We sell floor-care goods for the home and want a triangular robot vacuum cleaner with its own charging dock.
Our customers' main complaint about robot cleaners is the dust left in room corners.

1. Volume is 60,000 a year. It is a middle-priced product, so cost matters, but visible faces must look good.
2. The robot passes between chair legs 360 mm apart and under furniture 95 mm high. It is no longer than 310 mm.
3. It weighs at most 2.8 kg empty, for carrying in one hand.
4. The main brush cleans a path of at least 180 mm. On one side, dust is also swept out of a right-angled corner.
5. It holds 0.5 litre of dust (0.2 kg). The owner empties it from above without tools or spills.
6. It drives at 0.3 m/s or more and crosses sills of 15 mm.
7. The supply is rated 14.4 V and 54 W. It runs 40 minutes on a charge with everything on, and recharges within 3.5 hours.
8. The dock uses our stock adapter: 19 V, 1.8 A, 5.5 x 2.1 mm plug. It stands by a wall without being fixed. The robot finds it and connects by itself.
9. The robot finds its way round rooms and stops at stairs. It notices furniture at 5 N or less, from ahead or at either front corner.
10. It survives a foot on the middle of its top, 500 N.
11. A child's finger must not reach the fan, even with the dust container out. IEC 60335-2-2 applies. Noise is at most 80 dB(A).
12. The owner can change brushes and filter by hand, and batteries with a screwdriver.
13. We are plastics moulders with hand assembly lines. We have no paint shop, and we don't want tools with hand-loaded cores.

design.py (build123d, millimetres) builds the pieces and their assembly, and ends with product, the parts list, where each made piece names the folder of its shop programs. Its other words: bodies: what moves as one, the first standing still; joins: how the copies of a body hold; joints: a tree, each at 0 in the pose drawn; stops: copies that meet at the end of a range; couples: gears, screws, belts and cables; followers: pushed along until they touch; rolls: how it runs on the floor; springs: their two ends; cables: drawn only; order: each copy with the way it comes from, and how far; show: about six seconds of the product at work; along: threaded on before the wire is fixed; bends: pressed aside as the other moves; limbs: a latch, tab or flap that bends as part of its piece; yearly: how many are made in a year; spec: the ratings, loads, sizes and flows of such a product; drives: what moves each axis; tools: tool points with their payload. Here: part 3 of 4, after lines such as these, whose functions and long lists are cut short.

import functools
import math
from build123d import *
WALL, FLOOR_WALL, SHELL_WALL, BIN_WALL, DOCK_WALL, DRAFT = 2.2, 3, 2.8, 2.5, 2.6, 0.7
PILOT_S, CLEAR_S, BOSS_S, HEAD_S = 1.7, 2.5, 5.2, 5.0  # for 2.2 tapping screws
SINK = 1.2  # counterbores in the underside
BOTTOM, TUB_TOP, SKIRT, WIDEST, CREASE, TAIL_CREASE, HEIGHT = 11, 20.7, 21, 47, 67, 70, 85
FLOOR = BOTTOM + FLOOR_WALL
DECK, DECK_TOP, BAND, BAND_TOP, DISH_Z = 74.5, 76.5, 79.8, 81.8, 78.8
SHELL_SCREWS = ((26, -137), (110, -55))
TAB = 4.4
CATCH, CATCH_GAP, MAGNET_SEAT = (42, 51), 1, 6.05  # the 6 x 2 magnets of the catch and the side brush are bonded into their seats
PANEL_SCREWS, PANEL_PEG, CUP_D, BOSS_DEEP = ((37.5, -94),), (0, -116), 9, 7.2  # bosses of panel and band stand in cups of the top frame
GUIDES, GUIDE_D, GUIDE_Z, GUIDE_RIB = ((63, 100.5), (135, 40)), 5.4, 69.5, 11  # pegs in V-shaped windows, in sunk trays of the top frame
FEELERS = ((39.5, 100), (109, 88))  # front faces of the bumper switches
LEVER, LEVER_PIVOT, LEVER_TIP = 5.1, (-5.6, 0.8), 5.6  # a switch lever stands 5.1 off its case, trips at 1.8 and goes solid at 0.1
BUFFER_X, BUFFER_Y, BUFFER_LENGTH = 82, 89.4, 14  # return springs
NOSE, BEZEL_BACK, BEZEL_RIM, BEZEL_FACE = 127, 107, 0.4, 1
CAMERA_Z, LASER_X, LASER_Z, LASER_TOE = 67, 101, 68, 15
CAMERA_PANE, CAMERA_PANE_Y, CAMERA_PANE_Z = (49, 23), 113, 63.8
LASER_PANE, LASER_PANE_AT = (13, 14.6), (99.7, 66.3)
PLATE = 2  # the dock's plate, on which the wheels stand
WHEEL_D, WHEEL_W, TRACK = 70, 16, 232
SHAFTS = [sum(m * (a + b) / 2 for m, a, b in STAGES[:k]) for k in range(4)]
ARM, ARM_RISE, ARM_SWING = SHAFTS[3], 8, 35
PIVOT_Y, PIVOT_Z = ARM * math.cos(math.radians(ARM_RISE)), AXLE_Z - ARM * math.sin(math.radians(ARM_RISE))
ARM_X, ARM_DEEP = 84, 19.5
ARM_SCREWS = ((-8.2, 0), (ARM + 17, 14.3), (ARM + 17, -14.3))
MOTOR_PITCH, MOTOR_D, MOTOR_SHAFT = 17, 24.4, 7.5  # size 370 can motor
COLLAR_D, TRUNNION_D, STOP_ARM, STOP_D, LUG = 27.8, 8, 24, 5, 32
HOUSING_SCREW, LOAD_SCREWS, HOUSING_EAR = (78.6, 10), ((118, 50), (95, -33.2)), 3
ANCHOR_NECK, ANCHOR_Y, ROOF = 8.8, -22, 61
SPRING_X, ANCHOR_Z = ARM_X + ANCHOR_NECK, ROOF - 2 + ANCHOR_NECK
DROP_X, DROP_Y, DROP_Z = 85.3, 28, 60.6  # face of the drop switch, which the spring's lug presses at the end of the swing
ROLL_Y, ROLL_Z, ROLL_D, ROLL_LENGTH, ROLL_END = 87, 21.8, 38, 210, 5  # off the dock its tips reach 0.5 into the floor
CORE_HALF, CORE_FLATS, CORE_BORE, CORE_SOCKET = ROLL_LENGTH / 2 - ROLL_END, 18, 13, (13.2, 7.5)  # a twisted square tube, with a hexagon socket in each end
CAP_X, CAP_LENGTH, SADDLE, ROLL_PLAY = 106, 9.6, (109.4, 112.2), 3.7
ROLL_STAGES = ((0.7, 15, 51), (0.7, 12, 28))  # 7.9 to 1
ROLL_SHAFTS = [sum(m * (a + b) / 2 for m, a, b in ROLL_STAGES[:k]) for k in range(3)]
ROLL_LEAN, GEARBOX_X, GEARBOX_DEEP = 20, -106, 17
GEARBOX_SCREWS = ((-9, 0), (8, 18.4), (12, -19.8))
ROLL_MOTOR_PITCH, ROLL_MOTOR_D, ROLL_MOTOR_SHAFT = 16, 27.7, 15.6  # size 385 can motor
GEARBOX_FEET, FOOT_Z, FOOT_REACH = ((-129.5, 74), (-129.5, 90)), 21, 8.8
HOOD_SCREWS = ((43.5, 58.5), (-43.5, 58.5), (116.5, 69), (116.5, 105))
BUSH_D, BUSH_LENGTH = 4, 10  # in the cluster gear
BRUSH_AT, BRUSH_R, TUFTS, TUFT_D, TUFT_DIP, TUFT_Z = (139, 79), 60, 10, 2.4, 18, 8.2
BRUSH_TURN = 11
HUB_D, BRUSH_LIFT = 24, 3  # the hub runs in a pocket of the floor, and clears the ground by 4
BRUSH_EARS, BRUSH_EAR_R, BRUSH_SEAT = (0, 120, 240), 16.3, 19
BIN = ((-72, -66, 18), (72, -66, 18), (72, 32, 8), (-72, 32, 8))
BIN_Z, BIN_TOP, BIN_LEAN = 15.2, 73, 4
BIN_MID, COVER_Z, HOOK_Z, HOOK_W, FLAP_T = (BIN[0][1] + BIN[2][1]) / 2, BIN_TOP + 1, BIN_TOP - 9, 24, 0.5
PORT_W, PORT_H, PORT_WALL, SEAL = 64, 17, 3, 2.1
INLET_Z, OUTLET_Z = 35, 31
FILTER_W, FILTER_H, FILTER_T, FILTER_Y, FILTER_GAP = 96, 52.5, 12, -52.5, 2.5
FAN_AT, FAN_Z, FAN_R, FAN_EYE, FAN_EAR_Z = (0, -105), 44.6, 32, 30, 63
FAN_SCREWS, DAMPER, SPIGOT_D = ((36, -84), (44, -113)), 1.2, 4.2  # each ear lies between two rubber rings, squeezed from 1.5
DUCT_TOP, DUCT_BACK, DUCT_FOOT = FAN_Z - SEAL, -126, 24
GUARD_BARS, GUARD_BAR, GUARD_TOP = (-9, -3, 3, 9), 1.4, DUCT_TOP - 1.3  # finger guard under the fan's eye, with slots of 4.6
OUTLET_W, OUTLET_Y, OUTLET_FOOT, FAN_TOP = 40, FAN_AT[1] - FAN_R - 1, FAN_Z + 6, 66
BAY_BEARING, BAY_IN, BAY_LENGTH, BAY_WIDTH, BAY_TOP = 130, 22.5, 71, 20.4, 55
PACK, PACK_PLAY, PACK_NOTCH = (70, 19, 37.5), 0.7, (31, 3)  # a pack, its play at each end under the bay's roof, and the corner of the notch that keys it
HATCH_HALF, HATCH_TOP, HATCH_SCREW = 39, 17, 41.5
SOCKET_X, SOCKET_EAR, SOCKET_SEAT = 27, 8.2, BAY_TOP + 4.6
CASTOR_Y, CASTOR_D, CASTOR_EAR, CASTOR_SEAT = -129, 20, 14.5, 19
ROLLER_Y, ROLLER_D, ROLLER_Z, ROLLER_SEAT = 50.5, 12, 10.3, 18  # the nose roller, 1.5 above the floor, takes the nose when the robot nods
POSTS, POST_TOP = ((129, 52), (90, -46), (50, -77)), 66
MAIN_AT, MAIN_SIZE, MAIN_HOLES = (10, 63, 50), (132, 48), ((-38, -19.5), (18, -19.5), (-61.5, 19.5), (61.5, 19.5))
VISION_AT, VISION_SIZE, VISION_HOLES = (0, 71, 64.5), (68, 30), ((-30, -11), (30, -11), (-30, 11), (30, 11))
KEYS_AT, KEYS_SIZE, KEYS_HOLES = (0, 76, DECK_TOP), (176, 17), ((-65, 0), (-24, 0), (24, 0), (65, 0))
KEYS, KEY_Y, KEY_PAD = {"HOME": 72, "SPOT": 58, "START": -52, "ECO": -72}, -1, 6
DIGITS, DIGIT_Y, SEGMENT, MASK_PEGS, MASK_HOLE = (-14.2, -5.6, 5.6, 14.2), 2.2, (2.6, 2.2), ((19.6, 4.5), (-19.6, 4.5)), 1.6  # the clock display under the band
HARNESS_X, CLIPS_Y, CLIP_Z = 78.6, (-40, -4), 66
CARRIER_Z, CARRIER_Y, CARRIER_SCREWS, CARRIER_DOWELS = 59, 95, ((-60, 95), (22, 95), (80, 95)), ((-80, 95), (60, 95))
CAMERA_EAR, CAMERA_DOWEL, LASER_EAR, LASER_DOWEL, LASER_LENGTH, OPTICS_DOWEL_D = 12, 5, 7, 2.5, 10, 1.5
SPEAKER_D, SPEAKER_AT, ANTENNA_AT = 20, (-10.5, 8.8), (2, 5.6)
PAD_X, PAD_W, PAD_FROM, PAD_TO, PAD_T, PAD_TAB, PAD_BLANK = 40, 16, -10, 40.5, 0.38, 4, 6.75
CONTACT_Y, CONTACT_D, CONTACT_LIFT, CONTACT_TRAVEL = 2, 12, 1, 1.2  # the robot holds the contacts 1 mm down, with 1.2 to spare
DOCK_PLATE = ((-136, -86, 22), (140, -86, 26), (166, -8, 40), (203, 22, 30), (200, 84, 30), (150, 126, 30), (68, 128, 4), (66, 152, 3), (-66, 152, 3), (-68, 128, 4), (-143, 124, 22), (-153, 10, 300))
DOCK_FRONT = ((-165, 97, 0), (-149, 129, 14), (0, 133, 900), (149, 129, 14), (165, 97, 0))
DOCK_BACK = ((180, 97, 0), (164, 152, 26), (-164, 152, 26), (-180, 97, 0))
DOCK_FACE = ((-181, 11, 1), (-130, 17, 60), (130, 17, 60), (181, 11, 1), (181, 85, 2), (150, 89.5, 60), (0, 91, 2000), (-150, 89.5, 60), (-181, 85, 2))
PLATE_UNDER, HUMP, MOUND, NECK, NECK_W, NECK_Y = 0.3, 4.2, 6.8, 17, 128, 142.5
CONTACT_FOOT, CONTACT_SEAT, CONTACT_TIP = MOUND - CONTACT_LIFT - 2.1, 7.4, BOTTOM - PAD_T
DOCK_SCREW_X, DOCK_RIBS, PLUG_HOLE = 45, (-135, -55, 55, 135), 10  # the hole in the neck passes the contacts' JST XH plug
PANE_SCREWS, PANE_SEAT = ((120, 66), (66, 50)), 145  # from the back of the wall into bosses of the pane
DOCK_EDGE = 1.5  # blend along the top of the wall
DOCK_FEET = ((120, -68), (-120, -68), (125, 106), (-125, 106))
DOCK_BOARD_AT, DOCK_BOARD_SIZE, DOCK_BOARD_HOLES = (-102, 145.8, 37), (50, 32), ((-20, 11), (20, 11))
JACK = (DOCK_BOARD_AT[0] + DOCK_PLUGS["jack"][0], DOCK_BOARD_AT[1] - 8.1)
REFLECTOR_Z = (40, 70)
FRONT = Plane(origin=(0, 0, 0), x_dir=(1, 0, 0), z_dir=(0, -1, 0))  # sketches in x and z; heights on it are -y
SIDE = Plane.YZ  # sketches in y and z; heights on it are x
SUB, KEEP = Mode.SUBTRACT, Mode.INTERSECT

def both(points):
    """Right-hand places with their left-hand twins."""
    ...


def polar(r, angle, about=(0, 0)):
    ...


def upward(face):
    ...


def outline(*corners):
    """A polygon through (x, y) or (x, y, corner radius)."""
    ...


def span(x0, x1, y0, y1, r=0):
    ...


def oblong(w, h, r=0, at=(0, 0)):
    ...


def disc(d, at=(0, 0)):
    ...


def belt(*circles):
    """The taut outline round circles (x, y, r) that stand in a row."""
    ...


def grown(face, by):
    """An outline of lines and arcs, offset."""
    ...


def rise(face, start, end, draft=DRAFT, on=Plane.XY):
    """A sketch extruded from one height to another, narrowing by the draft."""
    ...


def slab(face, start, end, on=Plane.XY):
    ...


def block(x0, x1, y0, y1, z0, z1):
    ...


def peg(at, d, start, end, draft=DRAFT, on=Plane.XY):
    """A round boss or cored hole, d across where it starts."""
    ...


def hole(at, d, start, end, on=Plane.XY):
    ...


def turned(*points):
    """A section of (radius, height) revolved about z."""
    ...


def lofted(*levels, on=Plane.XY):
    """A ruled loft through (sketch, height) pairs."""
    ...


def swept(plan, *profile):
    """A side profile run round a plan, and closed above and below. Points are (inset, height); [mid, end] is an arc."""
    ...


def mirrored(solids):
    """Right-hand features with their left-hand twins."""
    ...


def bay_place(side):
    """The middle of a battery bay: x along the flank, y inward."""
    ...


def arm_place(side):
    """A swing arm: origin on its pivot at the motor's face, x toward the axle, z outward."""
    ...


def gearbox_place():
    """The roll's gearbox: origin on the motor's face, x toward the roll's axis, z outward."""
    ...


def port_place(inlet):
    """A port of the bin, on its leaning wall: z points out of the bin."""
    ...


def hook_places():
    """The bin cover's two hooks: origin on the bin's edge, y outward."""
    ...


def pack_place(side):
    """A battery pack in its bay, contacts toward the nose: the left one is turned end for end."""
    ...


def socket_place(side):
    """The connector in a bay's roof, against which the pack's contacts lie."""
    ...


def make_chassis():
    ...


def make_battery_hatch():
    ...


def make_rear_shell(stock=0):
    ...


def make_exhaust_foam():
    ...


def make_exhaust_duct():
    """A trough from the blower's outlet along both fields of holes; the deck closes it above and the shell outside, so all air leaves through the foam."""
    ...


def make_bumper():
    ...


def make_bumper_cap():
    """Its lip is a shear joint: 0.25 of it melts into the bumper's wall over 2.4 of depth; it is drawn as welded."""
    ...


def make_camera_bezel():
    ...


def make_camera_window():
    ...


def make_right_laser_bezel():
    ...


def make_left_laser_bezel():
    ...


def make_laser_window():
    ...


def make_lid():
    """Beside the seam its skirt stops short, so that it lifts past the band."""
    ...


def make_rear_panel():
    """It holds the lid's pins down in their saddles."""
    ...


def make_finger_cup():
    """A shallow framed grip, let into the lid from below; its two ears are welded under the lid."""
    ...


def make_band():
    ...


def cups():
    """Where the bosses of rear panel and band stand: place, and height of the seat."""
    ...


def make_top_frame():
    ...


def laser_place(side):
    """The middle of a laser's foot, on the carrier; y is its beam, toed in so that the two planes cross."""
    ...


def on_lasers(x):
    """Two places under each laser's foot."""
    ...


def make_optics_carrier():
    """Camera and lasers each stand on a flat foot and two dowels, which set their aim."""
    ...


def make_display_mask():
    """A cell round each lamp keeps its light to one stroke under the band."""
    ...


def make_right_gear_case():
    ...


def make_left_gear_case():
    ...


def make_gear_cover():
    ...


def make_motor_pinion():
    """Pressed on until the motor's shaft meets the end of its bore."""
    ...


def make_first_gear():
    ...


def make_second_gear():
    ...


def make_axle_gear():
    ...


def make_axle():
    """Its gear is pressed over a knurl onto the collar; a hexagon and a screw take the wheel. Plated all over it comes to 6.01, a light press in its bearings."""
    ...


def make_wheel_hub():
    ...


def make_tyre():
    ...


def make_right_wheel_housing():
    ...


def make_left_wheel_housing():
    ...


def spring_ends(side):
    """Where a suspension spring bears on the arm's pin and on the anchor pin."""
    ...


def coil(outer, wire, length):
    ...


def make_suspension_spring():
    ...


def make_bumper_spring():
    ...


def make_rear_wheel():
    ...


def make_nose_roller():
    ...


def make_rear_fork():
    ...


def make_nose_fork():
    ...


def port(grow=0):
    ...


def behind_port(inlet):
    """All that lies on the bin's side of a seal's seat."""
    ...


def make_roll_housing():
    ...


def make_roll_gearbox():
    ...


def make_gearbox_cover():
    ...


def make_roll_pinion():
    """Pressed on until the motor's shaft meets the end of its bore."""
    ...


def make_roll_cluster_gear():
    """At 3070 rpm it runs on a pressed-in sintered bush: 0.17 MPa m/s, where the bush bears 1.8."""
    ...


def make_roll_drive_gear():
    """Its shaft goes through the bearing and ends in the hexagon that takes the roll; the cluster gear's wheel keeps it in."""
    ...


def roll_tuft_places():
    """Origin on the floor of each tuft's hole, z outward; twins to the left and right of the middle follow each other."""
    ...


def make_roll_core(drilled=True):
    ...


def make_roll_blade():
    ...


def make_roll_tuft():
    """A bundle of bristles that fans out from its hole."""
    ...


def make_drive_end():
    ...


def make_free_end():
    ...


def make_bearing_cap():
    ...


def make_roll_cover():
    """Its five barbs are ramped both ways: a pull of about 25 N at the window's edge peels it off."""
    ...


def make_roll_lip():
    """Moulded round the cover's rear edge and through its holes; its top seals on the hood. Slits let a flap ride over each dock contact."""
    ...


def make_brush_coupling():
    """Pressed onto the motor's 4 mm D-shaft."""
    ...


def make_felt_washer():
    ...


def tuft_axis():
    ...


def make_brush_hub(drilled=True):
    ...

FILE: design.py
def make_tuft():
    """A bundle of bristles that fans out and lies on the floor."""
    low, strands = PLATE + 0.15 - BRUSH_LIFT, 6
    side = outline((13.6, 4.9), (31, low, 30), (BRUSH_R + 1, low), (BRUSH_R + 1, low + 1.5), (31.4, low + 1.7, 30), (14.2, 7.1))
    slits = [Rot(0, 0, 2.1 * (k - strands / 2)) * outline((30 + 6 * (k % 2), 0), (BRUSH_R + 2, -0.45), (BRUSH_R + 2, 0.45)) for k in range(1, strands)]
    fan = (outline((13, -1.15), (BRUSH_R - 0.5, -6.4), (BRUSH_R, 0), (BRUSH_R - 0.5, 6.4), (13, 1.15)) - slits).face()
    with BuildPart() as part:
        add(slab(side, -8, 8, FRONT) & slab(fan, low - 1, BOTTOM))
        add(tuft_axis().location * hole((0, 0), TUFT_D + 0.08, 0, 8))
    return part.part


# ---------------------------------------------------------------- bin and air path

def bin_body(inset=0, top=BIN_TOP):
    """The bin is a wedge, which squeezes both seals as it drops in."""
    def plan(z):
        lean, side = (BIN_TOP - z) * math.tan(math.radians(BIN_LEAN)) + inset, (BIN_TOP - z) * math.tan(math.radians(DRAFT)) + inset
        return outline(*[(x - math.copysign(side, x), y - math.copysign(lean, y), r - inset) for x, y, r in BIN]), z
    return lofted(plan(BIN_Z + inset), plan(top))


def make_bin():
    x, rear, front = FILTER_W / 2 + FILTER_GAP, FILTER_Y - FILTER_T / 2 - 0.1, FILTER_Y + FILTER_T / 2 + 0.1
    channel = outline((x - 5, front), (x, front), (x, rear), (x - 5, rear), (x - 5, -70), (x + 2.4, -70), (x + 2.4, front + 2.4), (x - 5, front + 2.4))
    with BuildPart() as part:
        add(bin_body())
        add(bin_body(BIN_WALL, BIN_TOP + 1), mode=SUB)
        add(mirrored([rise(channel, BIN_Z + 1, BIN_TOP, 0.55) & bin_body(1, BIN_TOP + 1)]))
        add([hook * rise(span(x - 0.9, x + 0.9, -2, 2.2), BIN_TOP, HOOK_Z) for hook in hook_places() for x in (-8, 0, 8)])  # ledges for the cover's hooks
        add([port_place(inlet).location * rise(port(), 0.5, -BIN_WALL - 0.4, 6) for inlet in (True, False)], mode=SUB)
    return part.part


def hook_window():
    """The mould reaches through it to make a hook's shoulder."""
    return rise(span(-HOOK_W / 2 - 0.2, HOOK_W / 2 + 0.2, 0.1, 2.45), COVER_Z + 2.1, HOOK_Z)


def make_bin_cover():
    """The bin is carried by the two finger wells, so the hooks have square shoulders; a thumb lifts one off its ledge."""
    grips, reach = both([(22, -12)]), BIN[1][0] - BIN_WALL - 0.3
    side = outline((1.5, COVER_Z), (3.9, COVER_Z), (3.7, HOOK_Z - 4), (2.7, HOOK_Z - 4), (1.5, HOOK_Z - 0.6))
    arm = slab(side, -HOOK_W, HOOK_W, SIDE) & rise(oblong(HOOK_W, 12), COVER_Z, HOOK_Z - 5)
    with BuildPart() as part:
        extrude(Pos(0, 0, COVER_Z) * grown(outline(*BIN), 0.6), 2)
        add([hook * feature for hook in hook_places() for feature in (arm, slab(span(-HOOK_W / 2 - 3, HOOK_W / 2 + 3, -2, 3.9, 1), COVER_Z, COVER_Z + 2))])
        add([hook * hook_window() for hook in hook_places()], mode=SUB)
        add([rise(span(-reach, reach, y - 0.7, y + 0.7), COVER_Z + 1, COVER_Z - 5) for y in (14, -36)])  # ribs stiffen it and centre it
        add([rise(oblong(21, 33, 9, p), COVER_Z + 1, COVER_Z - 10, 3) for p in grips])
        add([rise(oblong(17.2, 29.2, 7.1, p), COVER_Z + 2.1, COVER_Z - 8, 3) for p in grips], mode=SUB)
    return part.part


def make_bin_gasket():
    """Squeezed from 1.5 to 1, on the rim and on the filter's top."""
    x, y = BIN[2][0] - BIN_WALL, BIN[2][1] - BIN_WALL
    with BuildPart() as part:
        extrude(Pos(0, -BIN_MID) * (outline(*BIN) - span(-x, x, FILTER_Y, y, 5.5)), 1.5)
    return part.part


def make_inlet_flap():
    """It hangs inside the inlet: the air lifts it, and it keeps the dust in while the bin is carried."""
    with BuildPart() as part:
        extrude(oblong(PORT_W + 6, PORT_H + 13, 3), FLAP_T)
    return part.part


def make_filter():
    high, pleats = FILTER_H, 20
    pitch, depth = (FILTER_W - 4) / pleats, FILTER_T / 2 - 1
    zigzag = [(2 - FILTER_W / 2 + k * pitch / 2, depth if k % 2 else 1 - depth) for k in range(2 * pleats + 1)]
    with BuildPart() as part:
        add(block(-FILTER_W / 2, FILTER_W / 2, -FILTER_T / 2, FILTER_T / 2, 0, high))
        add(block(2.5 - FILTER_W / 2, FILTER_W / 2 - 2.5, -FILTER_T, FILTER_T, 2, high - 2), mode=SUB)
        add(slab(outline(*zigzag, *[(x, y - 1) for x, y in zigzag[::-1]]), 1, high - 1))
    return part.part


def make_filter_seal():
    """Foam tape round the filter's sides and foot, squeezed from 4 to between 2.5 and 3."""
    with BuildPart() as part:
        add(block(-FILTER_W / 2 - 4, FILTER_W / 2 + 4, -5, 5, -4, FILTER_H))
        add(block(-FILTER_W / 2, FILTER_W / 2, -6, 6, 0, FILTER_H + 1), mode=SUB)
    return part.part


def make_port_seal():
    with BuildPart() as part:
        extrude(port(PORT_WALL + 0.5) - port(), 3)
    return part.part


def duct_body(grow):
    """Flat on top, where the fan seals; the floor rises and the sides draw in toward the back."""
    low, high = OUTLET_Z - PORT_H / 2, OUTLET_Z + PORT_H / 2
    mouth = span(-PORT_W / 2 - grow, PORT_W / 2 + grow, low - grow, high + grow, 3 + grow)
    thin = 2.2 * bool(grow)
    back = span(-21 - thin, 21 + thin, DUCT_FOOT + 4.6 - thin, high + grow - 0.7 * (not grow), 3 + grow)
    return lofted((mouth, 62), (back, -DUCT_BACK - 2.2 + thin), on=FRONT)


def make_fan_duct():
    """Bars across the eye keep fingers from the impeller while the bin is out."""
    bars = [oblong(GUARD_BAR, 2 * FAN_EYE, 0, (x, FAN_AT[1])) for x in GUARD_BARS] + [oblong(2 * FAN_EYE, GUARD_BAR, 0, FAN_AT)]
    with BuildPart() as part:
        add(duct_body(PORT_WALL))
        add([duct_body(0), behind_port(False), hole(FAN_AT, FAN_EYE, GUARD_TOP, DUCT_TOP + 1)], mode=SUB)
        add([slab(upward(slot), DUCT_TOP - 4.5, DUCT_TOP) for slot in (disc(FAN_EYE - 1, FAN_AT) - bars).faces()], mode=SUB)
    return part.part


def make_fan_gasket():
    with BuildPart() as part:
        extrude(disc(FAN_EYE + 10) - disc(FAN_EYE), 3)
    return part.part


def make_fan_damper():
    with BuildPart() as part:
        extrude(disc(9) - disc(SPIGOT_D), 1.5)
    return part.part


def make_battery_pad():
    with BuildPart() as part:
        extrude(oblong(60, 14, 3), 2)
    return part.part


def make_charging_pad(folded=True):
    """Its two tabs go up through the floor and are folded over; the front one takes the lead."""
    t, r, half, tab, top = PAD_T, 0.4, (PAD_TO - PAD_FROM) / 2, 4, FLOOR_WALL
    with BuildPart() as part:
        with BuildSketch(SIDE):
            with BuildLine():
                if folded:
                    FilletPolyline((tab - half, top), (t - half, top), (t - half, 0), (half - t, 0), (half - t, top + t), (half + tab - t, top + t), radius=[r, r, r, r + t])
                    FilletPolyline((tab - half, top + t), (-half, top + t), (-half, -t), (half, -t), (half, top), (half + tab - t, top), radius=[r + t, r + t, r + t, r])
                    Line((tab - half, top), (tab - half, top + t))
                    Line((half + tab - t, top), (half + tab - t, top + t))
                else:
                    FilletPolyline((t - half, PAD_BLANK), (t - half, 0), (half - t, 0), (half - t, PAD_BLANK), radius=r)
                    FilletPolyline((-half, PAD_BLANK), (-half, -t), (half, -t), (half, PAD_BLANK), radius=r + t)
                    Line((-half, PAD_BLANK), (t - half, PAD_BLANK))
                    Line((half, PAD_BLANK), (half - t, PAD_BLANK))
            make_face()
        extrude(amount=PAD_TAB / 2, both=True)
        extrude(oblong(PAD_W, 2 * half - 5, 2), -t)
    return part.part


def circuit_board(size, holes, thickness, pegs=()):
    with BuildPart() as part:
        extrude(oblong(*size, 2), thickness)
        add([hole(p, 2.4, -1, 3) for p in holes] + [hole(p, MASK_HOLE, -1, 3) for p in pegs], mode=SUB)
    return part.part


def make_main_board():
    return circuit_board(MAIN_SIZE, MAIN_HOLES, 1.6)


def make_vision_board():
    return circuit_board(VISION_SIZE, VISION_HOLES, 1.2)


def make_key_board():
    return circuit_board(KEYS_SIZE, KEYS_HOLES, 1, MASK_PEGS)


def make_dock_board():
    return circuit_board(DOCK_BOARD_SIZE, DOCK_BOARD_HOLES, 1.6)


# ---------------------------------------------------------------- dock

def wire_tunnel(grow=0):
    """Under the hump the leads run from the contacts to the neck."""
    return outline((-53 - grow, CONTACT_Y - 19 - grow, 10), (53 + grow, CONTACT_Y - 19 - grow, 10), (53 + grow, CONTACT_Y + 13 + grow, 10), (12 + grow, CONTACT_Y + 13 + grow, 4),
                   (12 + grow, NECK_Y - 4 + grow), (-12 - grow, NECK_Y - 4 + grow), (-12 - grow, CONTACT_Y + 13 + grow, 4), (-53 - grow, CONTACT_Y + 13 + grow, 10))


def make_dock_plate():
    contacts, screws, plan = both([(PAD_X, CONTACT_Y)]), both([(DOCK_SCREW_X, NECK_Y)]), outline(*DOCK_PLATE)
    with BuildPart() as part:
        add(swept(plan, (0, PLATE_UNDER), (0.05, PLATE_UNDER + 0.9), (2.6, PLATE)))
        add(lofted((outline((-78, -50, 26), (78, -50, 26), (62, NECK_Y, 8), (-62, NECK_Y, 8)), PLATE - 0.2), (outline((-62, -22, 14), (62, -22, 14), (52, NECK_Y - 2, 4), (-52, NECK_Y - 2, 4)), HUMP)))
        add([Pos(*p) * lofted((oblong(29, 44, 12, (0, -5)), HUMP - 0.8), (oblong(18, 24, 8, (0, -3)), MOUND)) for p in contacts])
        add(rise(oblong(NECK_W, 17, 3, (0, NECK_Y)), PLATE - 1, NECK, 1))
        add([slab(wire_tunnel(), 0, HUMP - 1.3), slab(wire_tunnel(1.6), 0, PLATE_UNDER + 1), rise(oblong(NECK_W - 4.4, 12.6, 1, (0, NECK_Y)), 0, NECK - 2, 1)], mode=SUB)
        add([cut for p in contacts for cut in (hole(p, CONTACT_D + 2.6, 0, MOUND - 1.3), hole(p, CONTACT_D + 0.3, 0, MOUND + 1))], mode=SUB)
        add([hole(p, CLEAR_S, NECK - 3, NECK + 1) for p in screws] + [hole((0, NECK_Y), PLUG_HOLE, NECK - 3, NECK + 1)] + [hole(p, 12.4, 0, 1) for p in DOCK_FEET], mode=SUB)
    return part.part


def make_dock_cover():
    with BuildPart() as part:
        extrude(Pos(0, 0, PLATE_UNDER) * wire_tunnel(1.4), 1)
        add([hole(p, 3.6, PLATE_UNDER + 0.5, CONTACT_FOOT) for p in both([(PAD_X, CONTACT_Y)])])  # spring guides
        add([hole(p, 3, PLATE_UNDER + 0.5, CONTACT_FOOT - CONTACT_TRAVEL) for p in both([(PAD_X, CONTACT_Y + t * 5) for t in (1, -1)])])  # lower stops
    return part.part


def contact_section():
    r = CONTACT_D / 2
    return ((0, CONTACT_SEAT), (2.7, CONTACT_SEAT), (3, CONTACT_FOOT), (r + 1, CONTACT_FOOT), (r + 1, CONTACT_FOOT + 0.8), (r, CONTACT_FOOT + 0.8), (r, CONTACT_FOOT + 2.3), (1, CONTACT_TIP), (0, CONTACT_TIP))


def make_dock_contact():
    with BuildPart() as part:
        add(turned(*contact_section()))
    return part.part


def make_contact_spring():
    return coil(4.8, 0.4, CONTACT_SEAT - PLATE_UNDER - 1)


def make_dock_foot():
    with BuildPart() as part:
        extrude(disc(12), 1)
    return part.part


def dock_front(back=0):
    """All that lies on the robot's side of the wall's face."""
    (x, y, _), wing = DOCK_FRONT[0], [(px + math.copysign(0.9 * back, px) * bool(px), py + back, r) for px, py, r in DOCK_FRONT[1:-1]]
    return slab(outline((-200, 80), (-200, y + back), (x - 0.9 * back, y + back), *wing, (-x + 0.9 * back, y + back), (200, y + back), (200, 80)), 0, 100)


def dock_back(inset=0):
    (x0, y0, _), (x1, y1, r) = DOCK_BACK[:2]
    return slab(outline((x0 - 1.05 * inset + 2, y0 - 7), (x1 - 0.8 * inset, y1 - inset, r - inset), (0.8 * inset - x1, y1 - inset, r - inset), (1.05 * inset - x0 - 2, y0 - 7)), 0, 100)


def dock_face(inset=0):
    return rise(grown(outline(*DOCK_FACE), -inset), -DOCK_FRONT[0][1] + 1, -DOCK_BACK[1][1] - 1, DRAFT, FRONT)


def dock_board_place():
    """The dock's board stands upright, its parts toward the robot."""
    return Plane(DOCK_BOARD_AT, x_dir=(1, 0, 0), z_dir=(0, -1, 0)).location


def make_dock_wall():
    back, (bx, by, bz) = DOCK_BACK[1][1], DOCK_BOARD_AT
    board_screws = [(bx + x, bz + z) for x, z in DOCK_BOARD_HOLES]
    with BuildPart() as part:
        add(dock_face() & dock_back())
        fillet([e for e in part.edges() if (e @ 0.5).Z > DOCK_FACE[4][1] and (e @ 0.5).Y > DOCK_FRONT[0][1] and not dock_back(0.5).is_inside(e @ 0.5)], DOCK_EDGE)
        add([rise(span(-NECK_W / 2, NECK_W / 2, NECK, NECK + 2), -130, -back, 0, FRONT)])
        add(dock_front(), mode=SUB)
        add(dock_face(DOCK_WALL) & dock_back(DOCK_WALL), mode=SUB)
        add([rise(span(x - 0.9, x + 0.9, NECK + 1.4, 88), -back + 1, -125, 0.55, FRONT) - dock_front(DOCK_WALL) for x in DOCK_RIBS])
        add([rise(span(x - 4.5, x + 4.5, NECK + 0.6, NECK + TAB), -back + 1, -NECK_Y + 4, DRAFT, FRONT) for x in (DOCK_SCREW_X, -DOCK_SCREW_X)])
        add([peg(p, BOSS_S, -back + 1, -by, on=FRONT) for p in board_screws] + [peg(p, CUP_D, -back + 1, -PANE_SEAT, on=FRONT) for p in both(PANE_SCREWS)])
        add([cut for p in both(PANE_SCREWS) for cut in (peg(p, HEAD_S + 0.4, -back - 1, -PANE_SEAT - 1.6, on=FRONT), hole(p, CLEAR_S, -back, -PANE_SEAT + 1, FRONT))], mode=SUB)
        add([hole(p, PILOT_S, -by + 1, -back + 0.8, FRONT) for p in board_screws] + [hole(p, PILOT_S, NECK - 1, NECK + 6) for p in both([(DOCK_SCREW_X, NECK_Y)])], mode=SUB)
        add([hole((0, NECK_Y), PLUG_HOLE, NECK - 1, NECK + 4), hole(JACK, 9.6, NECK - 2, NECK + 4)], mode=SUB)  # leads; right-angle 5.5 x 2.1 barrel plug
        add(rise(oblong(4, 8, 0, (DOCK_RIBS[1], 28)), -130, -NECK_Y - 1, 3, FRONT), mode=SUB)
    return part.part


def make_dock_pane():
    with BuildPart() as part:
        add(dock_face(DOCK_WALL + 0.05) & dock_back(DOCK_WALL + 0.05))
        add(dock_front(DOCK_WALL), mode=KEEP)
        add([peg(p, BOSS_S + 0.3, -125, -PANE_SEAT, on=FRONT) - dock_front(DOCK_WALL / 2) for p in both(PANE_SCREWS)])
        add([dock_front(), *[hole(p, PILOT_S, -PANE_SEAT - 1, -PANE_SEAT + 9, FRONT) for p in both(PANE_SCREWS)]], mode=SUB)
    return part.part


# ---------------------------------------------------------------- bought parts

@functools.cache
def tapping_screw(d, length):
    head, high = {2.2: (4.2, 1.83), 2.9: (5.5, 2.41)}[d]
    with BuildPart() as part:
        add(turned((0, -length), (0.1 * d, -length), (d / 2, 0.8 * d - length), (d / 2, 0), (head / 2, 0), (head / 2, 0.5 * high), (head / 3, high), (0, high)))
        add([rise(oblong(w, h), high + 0.1, 0.4 * high, 6) for w, h in ((head / 2, 0.6), (0.6, head / 2))], mode=SUB)
    return part.part


def make_magnet():
    with BuildPart() as part:
        add(turned((0, 0), (2.8, 0), (3, 0.2), (3, 1.8), (2.8, 2), (0, 2)))
    return part.part


def machine_screw(length):
    with BuildPart() as part:
        add(turned((0, -length), (0.95, -length), (1.25, 0.3 - length), (1.25, 0), (2.5, 0), (2.5, 0.9), (1.4, 2.1), (0, 2.1)))
        add([rise(oblong(w, h), 2.2, 0.9, 6) for w, h in ((2.6, 0.6), (0.6, 2.6))], mode=SUB)
    return part.part


def ring(bore, outer, width):
    with BuildPart() as part:
        extrude(disc(outer) - disc(bore), width)
    return part.part


def dowel(d, length):
    with BuildPart() as part:
        add(turned((0, 0), (0.4 * d, 0), (d / 2, 0.1 * d), (d / 2, length - 0.1 * d), (0.4 * d, length), (0, length)))
    return part.part


def make_anchor_pin():
    """DIN 1469: grooved where it is driven in, with a neck for a spring's hook."""
    with BuildPart() as part:
        add(dowel(2, 12))
        add(turned((0.6, ANCHOR_NECK - 0.4), (1.2, ANCHOR_NECK - 0.6), (1.2, ANCHOR_NECK + 0.6), (0.6, ANCHOR_NECK + 0.4)), mode=SUB)
    return part.part


def can_motor(d, length, boss, pitch, shaft):
    """A brushed motor's can, behind its face at z = 0."""
    with BuildPart() as part:
        add(turned((0, 1.6), (boss / 2, 1.6), (boss / 2, 0), (d / 2 - 0.8, 0), (d / 2, -0.8), (d / 2, -length), (0, -length)))
        add([hole((0, 0), shaft + 0.06, -length - 1, 2), hole((0, 0), d - 7, -length + 3, -4.5), *[hole((0, s * pitch / 2), 2.5, -3.5, 1) for s in (1, -1)]], mode=SUB)
    return part.part


def armature(d, length, shaft, front, back):
    return hole((0, 0), shaft, -length - back, front) + hole((0, 0), d - 8, -length + 3.1, -4.6)


def make_wheel_motor():
    with BuildPart() as part:
        add(can_motor(MOTOR_D, 31, 6.4, MOTOR_PITCH, 2))
        add([hole((0, 0), 23, -32.6, -31), block(7, 11, -5, 5, -37, -32)])  # Hall encoder board and its socket
        add(hole((0, 0), 4, -33, -31), mode=SUB)
    return part.part


def make_wheel_rotor():
    with BuildPart() as part:
        add([armature(MOTOR_D, 31, 2, MOTOR_SHAFT, 5), hole((0, 0), 12, -36, -33.4)])
    return part.part


def make_roll_motor():
    with BuildPart() as part:
        add(can_motor(ROLL_MOTOR_D, 38, 10, ROLL_MOTOR_PITCH, 2.3))
        add([block(-1.4, 1.4, s * 9.7, s * 10.3, -42, -37) for s in (1, -1)])
    return part.part


def make_roll_rotor():
    with BuildPart() as part:
        add(armature(ROLL_MOTOR_D, 38, 2.3, ROLL_MOTOR_SHAFT, 0.5))
    return part.part


def make_brush_motor():
    with BuildPart() as part:
        add([hole((0, 0), 25, 17, 33), hole((0, 0), MOTOR_D, 33, 50), *[block(-1.4, 1.4, s * 7.7, s * 8.3, 49, 53) for s in (1, -1)]])
        add([slab(belt((0, 0, 7), (*polar(BRUSH_EAR_R, a), 3)), BRUSH_SEAT, BRUSH_SEAT + 2) for a in BRUSH_EARS])
        add([hole((0, 0), 4.06, 16, 20.2), hole((0, 0), 14, 20, 23.2), *[hole(polar(BRUSH_EAR_R, a), CLEAR_S, BRUSH_SEAT - 1, BRUSH_SEAT + 3) for a in BRUSH_EARS]], mode=SUB)
    return part.part


def make_brush_shaft():
    with BuildPart() as part:
        add([hole((0, 0), 4, 11.2, 21), hole((0, 0), 13, 20.1, 23.1)])
        add(block(1.5, 3, -3, 3, 11, 16.6), mode=SUB)
    return part.part

def make_fan():
    """Centrifugal blower: the eye is underneath, with a collar that locates the duct; the motor is on top, the outlet at the back."""
    ears = [(x - FAN_AT[0], y - FAN_AT[1]) for x, y in both(FAN_SCREWS)]
    with BuildPart() as part:
        add([hole((0, 0), 2 * FAN_R, FAN_Z, FAN_TOP), hole((0, 0), FAN_EYE - 0.4, GUARD_TOP + 0.3, FAN_Z), hole((0, 0), 30, 65, 73),
             block(-OUTLET_W / 2, OUTLET_W / 2, OUTLET_Y - FAN_AT[1], -10, OUTLET_FOOT, FAN_TOP)])
        add([slab(belt((0, 0, 9), (*p, 4.8)), FAN_EAR_Z, FAN_EAR_Z + 2) for p in ears])
        add([hole((0, 0), 2 * FAN_R - 3, FAN_Z + 1.5, 64.5), hole((0, 0), FAN_EYE - 2.4, DUCT_TOP - 3, FAN_Z + 2), block(1.5 - OUTLET_W / 2, OUTLET_W / 2 - 1.5, -FAN_R - 4, -10, OUTLET_FOOT + 1.5, 64.5),
             hole((0, 0), 3.06, 64, 68.2), hole((0, 0), 20, 68, 71.2), *[hole(p, SPIGOT_D + 0.6, FAN_EAR_Z - 1, FAN_EAR_Z + 3) for p in ears]], mode=SUB)
    return part.part


def make_impeller():
    blade = outline((13, -0.4), (20, 2.6), (25.6, 8.6), (25, 9.3), (19.5, 3.4), (13, 0.4))
    with BuildPart() as part:
        add([hole((0, 0), 56, 61.5, 63), hole((0, 0), 3, 62, 69), hole((0, 0), 19, 68.1, 71.1), slab((disc(56) - disc(FAN_EYE - 1)).face(), FAN_Z + 3, FAN_Z + 4)])
        add([Rot(0, 0, 40 * k) * slab(blade, FAN_Z + 3.5, 62) for k in range(9)])
    return part.part


def make_battery_pack():
    """Two 18650 cells, one above the other. Its four contact pads face up at one end, where a notch keys it."""
    (length, d, high), (x, y) = PACK, PACK_NOTCH
    with BuildPart() as part:
        add([hole((0, z), d, -length / 2, x, SIDE) for z in (d / 2, high - d / 2)] + [block(-length / 2, x, -7, 7, 4, high - 0.2), block(x, length / 2, -7, y, 4, high - 0.2)])
        add([block(SOCKET_X - 3, SOCKET_X + 3, at - 1, at + 1, high - 1, high) for at in (-3.75, -1.25, 1.25, 3.75)])
    return part.part


def make_battery_socket():
    with BuildPart() as part:
        add([block(-3, 3, -5, 5, BAY_TOP - 2, SOCKET_SEAT + 1.6), slab(oblong(6, 2 * SOCKET_EAR + 6, 2), SOCKET_SEAT, SOCKET_SEAT + 1.6)])
        add([hole((0, t * SOCKET_EAR), CLEAR_S, SOCKET_SEAT - 1, SOCKET_SEAT + 2) for t in (1, -1)], mode=SUB)
    return part.part


def make_key_pad():
    """Conductive foam, squeezed by a third between an electrode and the band."""
    with BuildPart() as part:
        extrude(oblong(KEY_PAD, KEY_PAD, 0.5), 3.4)
    return part.part


def make_switch():
    """Subminiature microswitch, 12.8 x 5.8 x 6.5, its face at y = 0; its plunger is drawn pressed."""
    with BuildPart() as part:
        add([block(-6.4, 6.4, -6.5, 0, -5.8, 0), block(-2.4, -1.2, -1, 0.3, -4.3, -1.5), *[block(x - 0.4, x + 0.4, -9.5, -6, -3.2, -2.6) for x in (-5.1, 0, 5.1)]])
        add([hole((t * 3.25, -5), 2, -7, 1) for t in (1, -1)], mode=SUB)
    return part.part


def make_switch_lever():
    with BuildPart() as part:
        add(slab(outline((LEVER_TIP + 0.1, LEVER - 0.3), (LEVER_TIP, LEVER), (LEVER_PIVOT[0], LEVER_PIVOT[1] + 0.15), (LEVER_PIVOT[0], LEVER_PIVOT[1] - 0.15)), -4.9, -0.9))
        add(hole(LEVER_PIVOT, 1.6, -4.9, -0.9))
    return part.part


def make_camera():
    with BuildPart() as part:
        add([block(-8, 8, -6, 2, 0, 12.4), hole((0, 6), 9, -1, -5.6, FRONT), slab(oblong(2 * CAMERA_EAR + 6, 6, 2), 0, 1.6)])
        add([hole(p, CLEAR_S, -1, 2) for p in both([(CAMERA_EAR, 0)])] + [hole((0, 6), 5, -5, -6, FRONT)], mode=SUB)
        add([hole(p, OPTICS_DOWEL_D + 0.04, -1, 1.8) for p in both([(CAMERA_DOWEL, 0)])], mode=SUB)
    return part.part


def make_laser():
    """Its line is set square to its foot by its maker."""
    axis, half = (0, LASER_Z - CARRIER_Z - 2), LASER_LENGTH / 2
    with BuildPart() as part:
        add([hole(axis, 8, -half, half, FRONT), block(-3.6, 3.6, -3, 3, 0, axis[1]), slab(oblong(2 * LASER_EAR + 5, 6, 2), 0, 1.6)])
        add([hole(axis, 5, 0.6 - half, -half - 1, FRONT), *[hole((t * x, 0), d, -1, 1.8) for t in (1, -1) for x, d in ((LASER_EAR, CLEAR_S), (LASER_DOWEL, OPTICS_DOWEL_D + 0.04))]], mode=SUB)
    return part.part


def make_speaker():
    with BuildPart() as part:
        add(turned((0, 0), (SPEAKER_D / 2, 0), (SPEAKER_D / 2, 4), (SPEAKER_D / 2 - 1.5, 4), (3, 2.6), (0, 3.2)))
    return part.part


def make_cable_clip():
    with BuildPart() as part:
        add(slab(outline((0, -7), (5.6, -7), (5.6, 5.4), (3.4, 6.6), (3.2, 5.9), (4.8, 5), (4.8, -6.2), (0.8, -6.2), (0.8, 7), (0, 7)), -4, 4, FRONT))
    return part.part


def film(w, h):
    with BuildPart() as part:
        extrude(oblong(w, h, 1), 0.3)
    return part.part


# ---------------------------------------------------------------- assembly

SIDES = (1, -1)
ARMS, GEARS, DOCK_BOARD = [arm_place(s) for s in SIDES], gearbox_place(), dock_board_place()
ROLL = Plane((0, ROLL_Y, ROLL_Z), x_dir=(0, 1, 0), z_dir=(1, 0, 0)).location
ROLL_AXIS, SIDE_BRUSH, FAN = GEARS * Pos(ROLL_SHAFTS[2], 0), Location((*BRUSH_AT, BRUSH_LIFT)), Location((*FAN_AT, 0))
ROLL_PHASE = 6 * 360 / ROLL_STAGES[1][2]  # whole teeth of the drive gear
ROLL_TURNED = ROLL * Rot(0, 0, ROLL_LEAN + 90 - ROLL_PHASE)  # its socket lies on the drive's hexagon
BRUSH_TURNED = SIDE_BRUSH * Rot(0, 0, BRUSH_TURN)
WHEEL_MID = TRACK / 2 - ARM_X
FILTER, FLAP = Location((0, FILTER_Y, BIN_TOP - FILTER_H)), port_place(True).location * Pos(0, -3.5, -BIN_WALL - FLAP_T)
SWITCHES = [Location((s * x, y, DECK - 5.8 * (s < 0)), (0, 90 - 90 * s, 0)) for x, y in FEELERS for s in SIDES]
DROP_SWITCHES = [Plane((s * DROP_X + 2.9, DROP_Y, DROP_Z), x_dir=(0, 0, -1), z_dir=(1, 0, 0)).location for s in SIDES]
CLIPS = [Rot(0, 0, 90 - 90 * s) * Location((BIN[1][0] + 4.1, s * y, FLOOR - 1), (0, -0.55, 0)) * Pos(0, 0, CLIP_Z - FLOOR + 1) for y in CLIPS_Y for s in SIDES]


def over(points, z):
    return [Location((*p, z)) for p in points]


def under(points, z):
    return [Location((*p, z), (180, 0, 0)) for p in points]


def on_board(at, holes, thickness):
    return over([(at[0] + x, at[1] + y) for x, y in holes], at[2] + thickness)


def along(a, b):
    return Plane(a, z_dir=Vector(b) - Vector(a)).location


SMALL_SCREWS = {
    "right arm": [ARMS[0] * p for p in over(ARM_SCREWS, ARM_DEEP + 2)],
    "left arm": [ARMS[1] * p for p in over(ARM_SCREWS, ARM_DEEP + 2)],
    "wheel housings": over(both([HOUSING_SCREW]), PIVOT_Z + 2),
    "gearbox": [GEARS * p for p in over(GEARBOX_SCREWS, GEARBOX_DEEP + 2)],
    "gearbox feet": over(GEARBOX_FEET, FOOT_Z + 2.05),
    "hood": under(HOOD_SCREWS, BOTTOM + SINK),
    "brush motor": over([polar(BRUSH_EAR_R, a, BRUSH_AT) for a in BRUSH_EARS], BRUSH_SEAT + BRUSH_LIFT + 2),
    "forks": over(both([(CASTOR_EAR, CASTOR_Y)]), CASTOR_SEAT + 2) + over(both([(CASTOR_EAR, ROLLER_Y)]), ROLLER_SEAT + 2),
    "fan": over(both(FAN_SCREWS), FAN_EAR_Z + 2.8 + DAMPER),
    "battery sockets": [socket_place(s) * p for s in SIDES for p in over([(0, SOCKET_EAR), (0, -SOCKET_EAR)], SOCKET_SEAT + 1.6)],
    "main board": on_board(MAIN_AT, MAIN_HOLES, 1.6),
    "vision board": on_board(VISION_AT, VISION_HOLES, 1.2),
    "optics": over(both([(CAMERA_EAR, CARRIER_Y)]) + on_lasers(LASER_EAR), CARRIER_Z + 3.6),
    "carrier": over(CARRIER_SCREWS, CARRIER_Z + 2),
    "shell": under(both(SHELL_SCREWS), SKIRT - 2),
    "hatches": [bay_place(s) * p for s in SIDES for p in under(both([(HATCH_SCREW, 0)]), BOTTOM + SINK)],
    "key board": on_board(KEYS_AT, KEYS_HOLES, 1),
    "dock": under(both([(DOCK_SCREW_X, NECK_Y)]), NECK - 2),
    "dock board": [DOCK_BOARD * p for p in over(DOCK_BOARD_HOLES, 1.6)],
    "dock pane": [FRONT.location * p for p in under(both(PANE_SCREWS), -PANE_SEAT - 1.6)],
    "panel and band": [under([p], seat - 1.6)[0] for p, seat in cups()],
}

if __name__ == "__main__":
    cover, pinion, first, second, third, axle, hub, tyre = (make_gear_cover(), make_motor_pinion(), make_first_gear(), make_second_gear(), make_axle_gear(),
                                                            make_axle(), make_wheel_hub(), make_tyre())
    motor, rotor, small, large = make_wheel_motor(), make_wheel_rotor(), tapping_screw(2.2, 6.5), tapping_screw(2.9, 9.5)
    hatch, pack, pad, tuft, roll_tuft, switch = make_battery_hatch(), make_battery_pack(), make_charging_pad(), make_tuft(), make_roll_tuft(), make_switch()
    assembly = Compound(children=[
        Location() * make_chassis(),  # Chassis-1
        Location() * make_rear_shell(),  # Rear shell-1
        Location() * make_exhaust_foam(),  # Exhaust foam-1
        Location() * make_exhaust_duct(),  # Exhaust duct-1
        Location() * make_top_frame(),  # Top frame-1
        Location() * make_band(),  # Band-1
        Location() * make_lid(),  # Lid-1
        Location() * make_rear_panel(),  # Rear panel-1
        Location() * make_finger_cup(),  # Finger cup-1
        *[p * make_magnet() for z in (DECK - CATCH_GAP, DECK_TOP) for p in over(both([CATCH]), z)],  # Magnet
        Location() * make_bumper(),  # Bumper-1
        Location() * make_bumper_cap(),  # Bumper cap-1
        Location() * make_camera_bezel(),  # Camera bezel-1
        Location((0, CAMERA_PANE_Y + 1, CAMERA_PANE_Z), (90, 0, 0)) * make_camera_window(),  # Camera window-1
        Location() * make_right_laser_bezel(),  # Right laser bezel-1
        Location() * make_left_laser_bezel(),  # Left laser bezel-1
        *[Location((s * LASER_PANE_AT[0], BEZEL_BACK - 0.4, LASER_PANE_AT[1]), (90, 0, 0)) * make_laser_window() for s in SIDES],  # Laser window
        *[Location((s * BUFFER_X, BUFFER_Y, DECK), (-90, 0, 0)) * make_bumper_spring() for s in SIDES],  # Bumper spring
        *[p * switch for p in SWITCHES],  # Bumper switch
        *[p * make_switch_lever() for p in SWITCHES],  # Bumper switch lever
        *[p * ring(3.2, 12, 0.8) for p in under(both(GUIDES), GUIDE_Z - 0.25)],  # Guide washer
        *[p * tapping_screw(2.9, 6.5) for p in under(both(GUIDES), GUIDE_Z - 1.05)],  # Guide screw
        ARMS[0] * make_right_gear_case(),  # Right gear case-1
        ARMS[1] * make_left_gear_case(),  # Left gear case-1
        *[arm * cover for arm in ARMS],  # Gear cover
        *[arm * motor for arm in ARMS],  # Wheel motor
        *[arm * rotor for arm in ARMS],  # Wheel motor rotor
        *[arm * pinion for arm in ARMS],  # Motor pinion
        *[arm * Pos(SHAFTS[1], 0) * first for arm in ARMS],  # First gear
        *[arm * Pos(SHAFTS[2], 0) * second for arm in ARMS],  # Second gear
        *[arm * Pos(ARM, 0) * third for arm in ARMS],  # Axle gear
        *[arm * Pos(ARM, 0) * axle for arm in ARMS],  # Axle
        *[arm * Pos(ARM, 0, WHEEL_MID) * hub for arm in ARMS],  # Wheel hub
        *[arm * Pos(ARM, 0, WHEEL_MID) * tyre for arm in ARMS],  # Tyre
        *[arm * Pos(ARM, 0, WHEEL_MID + 5.6) * machine_screw(6) for arm in ARMS],  # Wheel screw
        *[arm * Pos(ARM, 0, z) * ring(6, 8.2, 5) for arm in ARMS for z in (1.5, ARM_DEEP + 1)],  # Axle bearing inner ring
        *[arm * Pos(ARM, 0, z) * ring(8.3, 13, 5) for arm in ARMS for z in (1.5, ARM_DEEP + 1)],  # Axle bearing outer ring
        *[arm * Pos(SHAFTS[k], 0, 0.8) * dowel(2, 20) for arm in ARMS for k in (1, 2)],  # Gear pin
        *[arm * Pos(*polar(LUG, s * (ARM_RISE - 90)), 0) * make_anchor_pin() for s, arm in zip(SIDES, ARMS)],  # Anchor pin
        *[arm * Pos(0, s * MOTOR_PITCH / 2, 2) * machine_screw(5) for arm in ARMS for s in SIDES],  # Motor screw
        Location() * make_right_wheel_housing(),  # Right wheel housing-1
        Location() * make_left_wheel_housing(),  # Left wheel housing-1
        *[p * make_anchor_pin() for p in over(both([(SPRING_X, ANCHOR_Y)]), ROOF - 2)],  # Anchor pin
        *[along(*spring_ends(s)) * make_suspension_spring() for s in SIDES],  # Suspension spring
        *[p * switch for p in DROP_SWITCHES],  # Drop switch
        *[p * make_switch_lever() for p in DROP_SWITCHES],  # Drop switch lever
        Location((0, CASTOR_Y, 0)) * make_rear_fork(),  # Rear fork-1
        Location((0, CASTOR_Y, CASTOR_D / 2), (0, 90, 0)) * make_rear_wheel(),  # Rear wheel-1
        Location((0, ROLLER_Y, 0)) * make_nose_fork(),  # Nose fork-1
        Location((0, ROLLER_Y, ROLLER_Z), (0, 90, 0)) * make_nose_roller(),  # Nose roller-1
        *[Location((-9, y, z), (0, 90, 0)) * dowel(3, 18) for y, z in ((CASTOR_Y, CASTOR_D / 2), (ROLLER_Y, ROLLER_Z))],  # Fork pin
        Location() * make_roll_housing(),  # Roll housing-1
        GEARS * make_roll_gearbox(),  # Roll gearbox-1
        GEARS * make_gearbox_cover(),  # Gearbox cover-1
        GEARS * make_roll_motor(),  # Roll motor-1
        GEARS * make_roll_rotor(),  # Roll motor rotor-1
        GEARS * make_roll_pinion(),  # Roll pinion-1
        GEARS * Location((ROLL_SHAFTS[1], 0, 0), (180, 0, 0)) * make_roll_cluster_gear(),  # Roll cluster gear-1
        ROLL_AXIS * Rot(0, 0, ROLL_PHASE) * make_roll_drive_gear(),  # Roll drive gear-1
        ROLL_AXIS * Pos(0, 0, 1) * ring(8, 10.6, 5),  # Drive bearing inner ring-1
        ROLL_AXIS * Pos(0, 0, 1) * ring(10.7, 16, 5),  # Drive bearing outer ring-1
        GEARS * Pos(ROLL_SHAFTS[1], 0, 6.3) * ring(2.04, BUSH_D, BUSH_LENGTH),  # Roll gear bush-1
        GEARS * Pos(ROLL_SHAFTS[1], 0, 2) * dowel(2, 18),  # Roll gear pin-1
        *[GEARS * Pos(0, s * ROLL_MOTOR_PITCH / 2, 2) * machine_screw(5) for s in SIDES],  # Motor screw
        ROLL_TURNED * make_roll_core(),  # Roll core-1
        ROLL_TURNED * make_roll_blade(),  # Roll blade-1
        *[ROLL_TURNED * place * roll_tuft for place in roll_tuft_places()],  # Roll tuft
        ROLL_TURNED * Location((0, 0, -CORE_HALF), (180, 0, 0)) * make_drive_end(),  # Roll drive end-1
        ROLL_TURNED * Pos(0, 0, CORE_HALF) * make_free_end(),  # Roll free end-1
        ROLL * Pos(0, 0, CORE_HALF - 2.9) * dowel(3, 14),  # Roll axle-1
        ROLL * Pos(0, 0, CAP_X) * make_bearing_cap(),  # Bearing cap-1
        ROLL * Pos(0, 0, CAP_X) * ring(3, 5.2, 4),  # Roll bearing inner ring-1
        ROLL * Pos(0, 0, CAP_X) * ring(5.3, 10, 4),  # Roll bearing outer ring-1
        Location() * make_roll_cover(),  # Roll cover-1
        Location() * make_roll_lip(),  # Roll lip-1
        SIDE_BRUSH * make_brush_motor(),  # Brush motor-1
        BRUSH_TURNED * make_brush_shaft(),  # Brush motor shaft-1
        BRUSH_TURNED * make_brush_coupling(),  # Brush coupling-1
        SIDE_BRUSH * Pos(0, 0, FLOOR) * make_felt_washer(),  # Felt washer-1
        BRUSH_TURNED * make_brush_hub(),  # Brush hub-1
        *[SIDE_BRUSH * Pos(0, 0, z) * make_magnet() for z in (7.6, 5.6)],  # Magnet
        *[BRUSH_TURNED * Rot(0, 0, 360 / TUFTS * k) * tuft for k in range(TUFTS)],  # Tuft
        Location() * make_bin(),  # Bin-1
        Location() * make_bin_cover(),  # Bin cover-1
        Location((0, BIN_MID, COVER_Z - 1.5)) * make_bin_gasket(),  # Bin gasket-1
        FLAP * make_inlet_flap(),  # Inlet flap-1
        FILTER * make_filter(),  # Filter-1
        FILTER * make_filter_seal(),  # Filter seal-1
        *[port_place(inlet).location * Pos(0, 0, SEAL - 3) * make_port_seal() for inlet in (True, False)],  # Port seal
        Location() * make_fan_duct(),  # Fan duct-1
        FAN * Pos(0, 0, DUCT_TOP) * make_fan_gasket(),  # Fan gasket-1
        FAN * make_fan(),  # Fan-1
        FAN * make_impeller(),  # Fan impeller-1
        *[p * make_fan_damper() for z in (FAN_EAR_Z - 1.5, FAN_EAR_Z + 2) for p in over(both(FAN_SCREWS), z)],  # Fan damper
        *[p * ring(3.2, 9, 0.8) for p in over(both(FAN_SCREWS), FAN_EAR_Z + 2 + DAMPER)],  # Washer
        *[pack_place(s) * Pos(0, 0, BAY_TOP - 2 - PACK[2]) * pack for s in SIDES],  # Battery pack
        *[socket_place(s) * make_battery_socket() for s in SIDES],  # Battery socket
        *[bay_place(s) * hatch for s in SIDES],  # Battery hatch
        *[bay_place(s) * Pos(0, 0, FLOOR) * make_battery_pad() for s in SIDES],  # Battery pad
        *[Location((s * PAD_X, (PAD_FROM + PAD_TO) / 2, BOTTOM)) * pad for s in SIDES],  # Charging pad
        Location(MAIN_AT) * make_main_board(),  # Main board-1
        Location(VISION_AT) * make_vision_board(),  # Vision board-1
        Location(KEYS_AT) * make_key_board(),  # Key board-1
        *[Location(KEYS_AT) * Pos(x, KEY_Y, 1) * make_key_pad() for x in KEYS.values()],  # Key pad
        Location(KEYS_AT) * Pos(0, 0, 1) * make_display_mask(),  # Display mask-1
        Location() * make_optics_carrier(),  # Optics carrier-1
        Location((0, CARRIER_Y, CARRIER_Z + 2)) * make_camera(),  # Camera-1
        *[laser_place(s) * make_laser() for s in SIDES],  # Line laser
        bay_place(-1) * Pos(*SPEAKER_AT, BAY_TOP) * make_speaker(),  # Speaker-1
        bay_place(1) * Pos(*ANTENNA_AT, BAY_TOP) * film(30, 9),  # Antenna-1
        *[p * make_cable_clip() for p in CLIPS],  # Cable clip
        *[p * small for group in SMALL_SCREWS.values() for p in group],  # Small screw
        *[p * large for p in under(both(POSTS), POST_TOP - 2) + over(both(LOAD_SCREWS), PIVOT_Z + HOUSING_EAR)],  # Frame screw
        Location() * make_dock_plate(),  # Dock plate-1
        Location() * make_dock_cover(),  # Dock cover-1
        Location() * make_dock_wall(),  # Dock wall-1
        Location() * make_dock_pane(),  # Dock pane-1
        DOCK_BOARD * make_dock_board(),  # Dock board-1
        *[p * make_dock_contact() for p in over(both([(PAD_X, CONTACT_Y)]), 0)],  # Dock contact
        *[p * make_contact_spring() for p in over(both([(PAD_X, CONTACT_Y)]), PLATE_UNDER + 1)],  # Contact spring
        *[p * make_dock_foot() for p in over(DOCK_FEET, 0)],  # Dock foot
        *[Location((0, DOCK_BACK[1][1] - DOCK_WALL, z), (90, 0, 0)) * film(90, 12) for z in REFLECTOR_Z],  # Reflector
    ])


# ---------------------------------------------------------------- product

UP, DOWN, RIGHT, LEFT, AHEAD, BACK = [0, 0, 1], [0, 0, -1], [1, 0, 0], [-1, 0, 0], [0, 1, 0], [0, -1, 0]
WHITE, BLACK, DARK = "#f3f3f1 plastic", "#141414 plastic", "#2b2b2d plastic"
MADE = {  # name: material, finish
    "Chassis": ("PC-ABS V0", BLACK), "Rear shell": ("ABS", WHITE), "Exhaust foam": ("foam", "black foam"), "Exhaust duct": ("ABS", BLACK), "Top frame": ("PC-ABS V0", BLACK), "Band": ("PC", "#120c0e plastic"),
    "Lid": ("ABS", WHITE), "Rear panel": ("ABS", WHITE), "Finger cup": ("ABS", "#a6a6a6 plastic"), "Bumper": ("PC-ABS", DARK), "Bumper cap": ("PC-ABS", WHITE),
    "Camera bezel": ("ABS", DARK), "Camera window": ("acrylic", "clear"), "Right laser bezel": ("ABS", DARK), "Left laser bezel": ("ABS", DARK),
    "Laser window": ("acrylic", "#2a0c0c plastic"), "Bumper spring": ("stainless steel 304", "stainless steel"),
    "Right gear case": ("PA6-GF30", BLACK), "Left gear case": ("PA6-GF30", BLACK), "Gear cover": ("PA6-GF30", BLACK),
    "Motor pinion": ("acetal (POM)", WHITE), "First gear": ("PA6", "#e9e2c8 plastic"), "Second gear": ("acetal (POM)", WHITE), "Axle gear": ("PA6", "#e9e2c8 plastic"),
    "Axle": ("cold-heading steel C10C", "zinc steel"), "Wheel hub": ("ABS", DARK), "Tyre": ("TPE", "black rubber"),
    "Right wheel housing": ("ABS", BLACK), "Left wheel housing": ("ABS", BLACK), "Suspension spring": ("stainless steel 304", "stainless steel"),
    "Rear fork": ("PA6-GF30", BLACK), "Rear wheel": ("acetal (POM)", DARK), "Nose fork": ("ABS", BLACK), "Nose roller": ("acetal (POM)", DARK),
    "Roll housing": ("ABS", BLACK), "Roll gearbox": ("PA6-GF30", BLACK), "Gearbox cover": ("PA6-GF30", BLACK),
    "Roll pinion": ("acetal (POM)", WHITE), "Roll cluster gear": ("PA6", "#e9e2c8 plastic"), "Roll drive gear": ("acetal (POM)", WHITE),
    "Roll core": ("ABS", "#4a4a4c plastic"), "Roll blade": ("TPE", "grey rubber"), "Roll drive end": ("ABS", DARK), "Roll free end": ("ABS", DARK),
    "Bearing cap": ("PA6", DARK), "Roll cover": ("ABS", DARK), "Roll lip": ("TPE", "black rubber"),
    "Brush coupling": ("PA6", DARK), "Felt washer": ("felt", "grey felt"), "Brush hub": ("PA6", BLACK),
    "Bin": ("PC", "clear"), "Bin cover": ("ABS", "#55565a plastic"), "Bin gasket": ("foam", "black foam"), "Inlet flap": ("rubber EPDM", "black rubber"),
    "Port seal": ("foam", "black foam"), "Fan duct": ("ABS", BLACK), "Fan gasket": ("foam", "black foam"),
    "Fan damper": ("rubber EPDM", "black rubber"), "Battery hatch": ("PC-ABS V0", "#1e1e1e plastic"), "Battery pad": ("foam", "black foam"), "Charging pad": ("steel DC01", "nickel"),
    "Main board": ("FR4", "green plastic"), "Vision board": ("FR4", "green plastic"), "Key board": ("FR4", "black plastic"), "Display mask": ("ABS", BLACK),
    "Optics carrier": ("PBT-GF30", BLACK),
    "Dock plate": ("ABS", "#1c1c1c plastic"), "Dock cover": ("ABS", BLACK), "Dock wall": ("ABS", "#1c1c1c plastic"), "Dock pane": ("PC", "#0b0b0d plastic"), "Dock board": ("FR4", "green plastic"),
    "Dock contact": ("brass C260", "nickel"), "Contact spring": ("stainless steel 304", "stainless steel"), "Dock foot": ("rubber EPDM", "black rubber"),
}
STANDARD = {
    "Magnet": "MAGNET 6x2", "Guide screw": "TAPPING 2.9x6.5", "Frame screw": "TAPPING 2.9x9.5", "Small screw": "TAPPING 2.2x6.5",
    "Wheel screw": "ISO7045 M2.5x6", "Motor screw": "ISO7045 M2.5x5",
    "Gear pin": "ISO2338 2x20", "Roll gear pin": "ISO2338 2x18",
    **{f"{name} {part} ring": f"BEARING {size}" for name, size in (("Axle bearing", 686), ("Drive bearing", 688), ("Roll bearing", 623)) for part in ("inner", "outer")},
}
WHEEL_MOTOR = "DC motor 370, 14.4 V 2.2 W, 5200 rpm at 4 mNm, 24 mNm stalled, with knurled shaft and Hall encoder"
ROLL_MOTOR = "DC motor 385, 14.4 V 12 W, 10500 rpm at 11 mNm, 55 mNm stalled, with knurled shaft"
BRUSH_MOTOR, BLOWER = "DC gear motor 25 mm, 14.4 V 1.5 W, 40:1, 180 rpm", "brushless DC blower motor 14.4 V 30 W, 16000 rpm, 15 mNm, with impeller, scroll, driver and speed signal"
SWITCH = "subminiature microswitch with lever, 30 V 0.1 A"
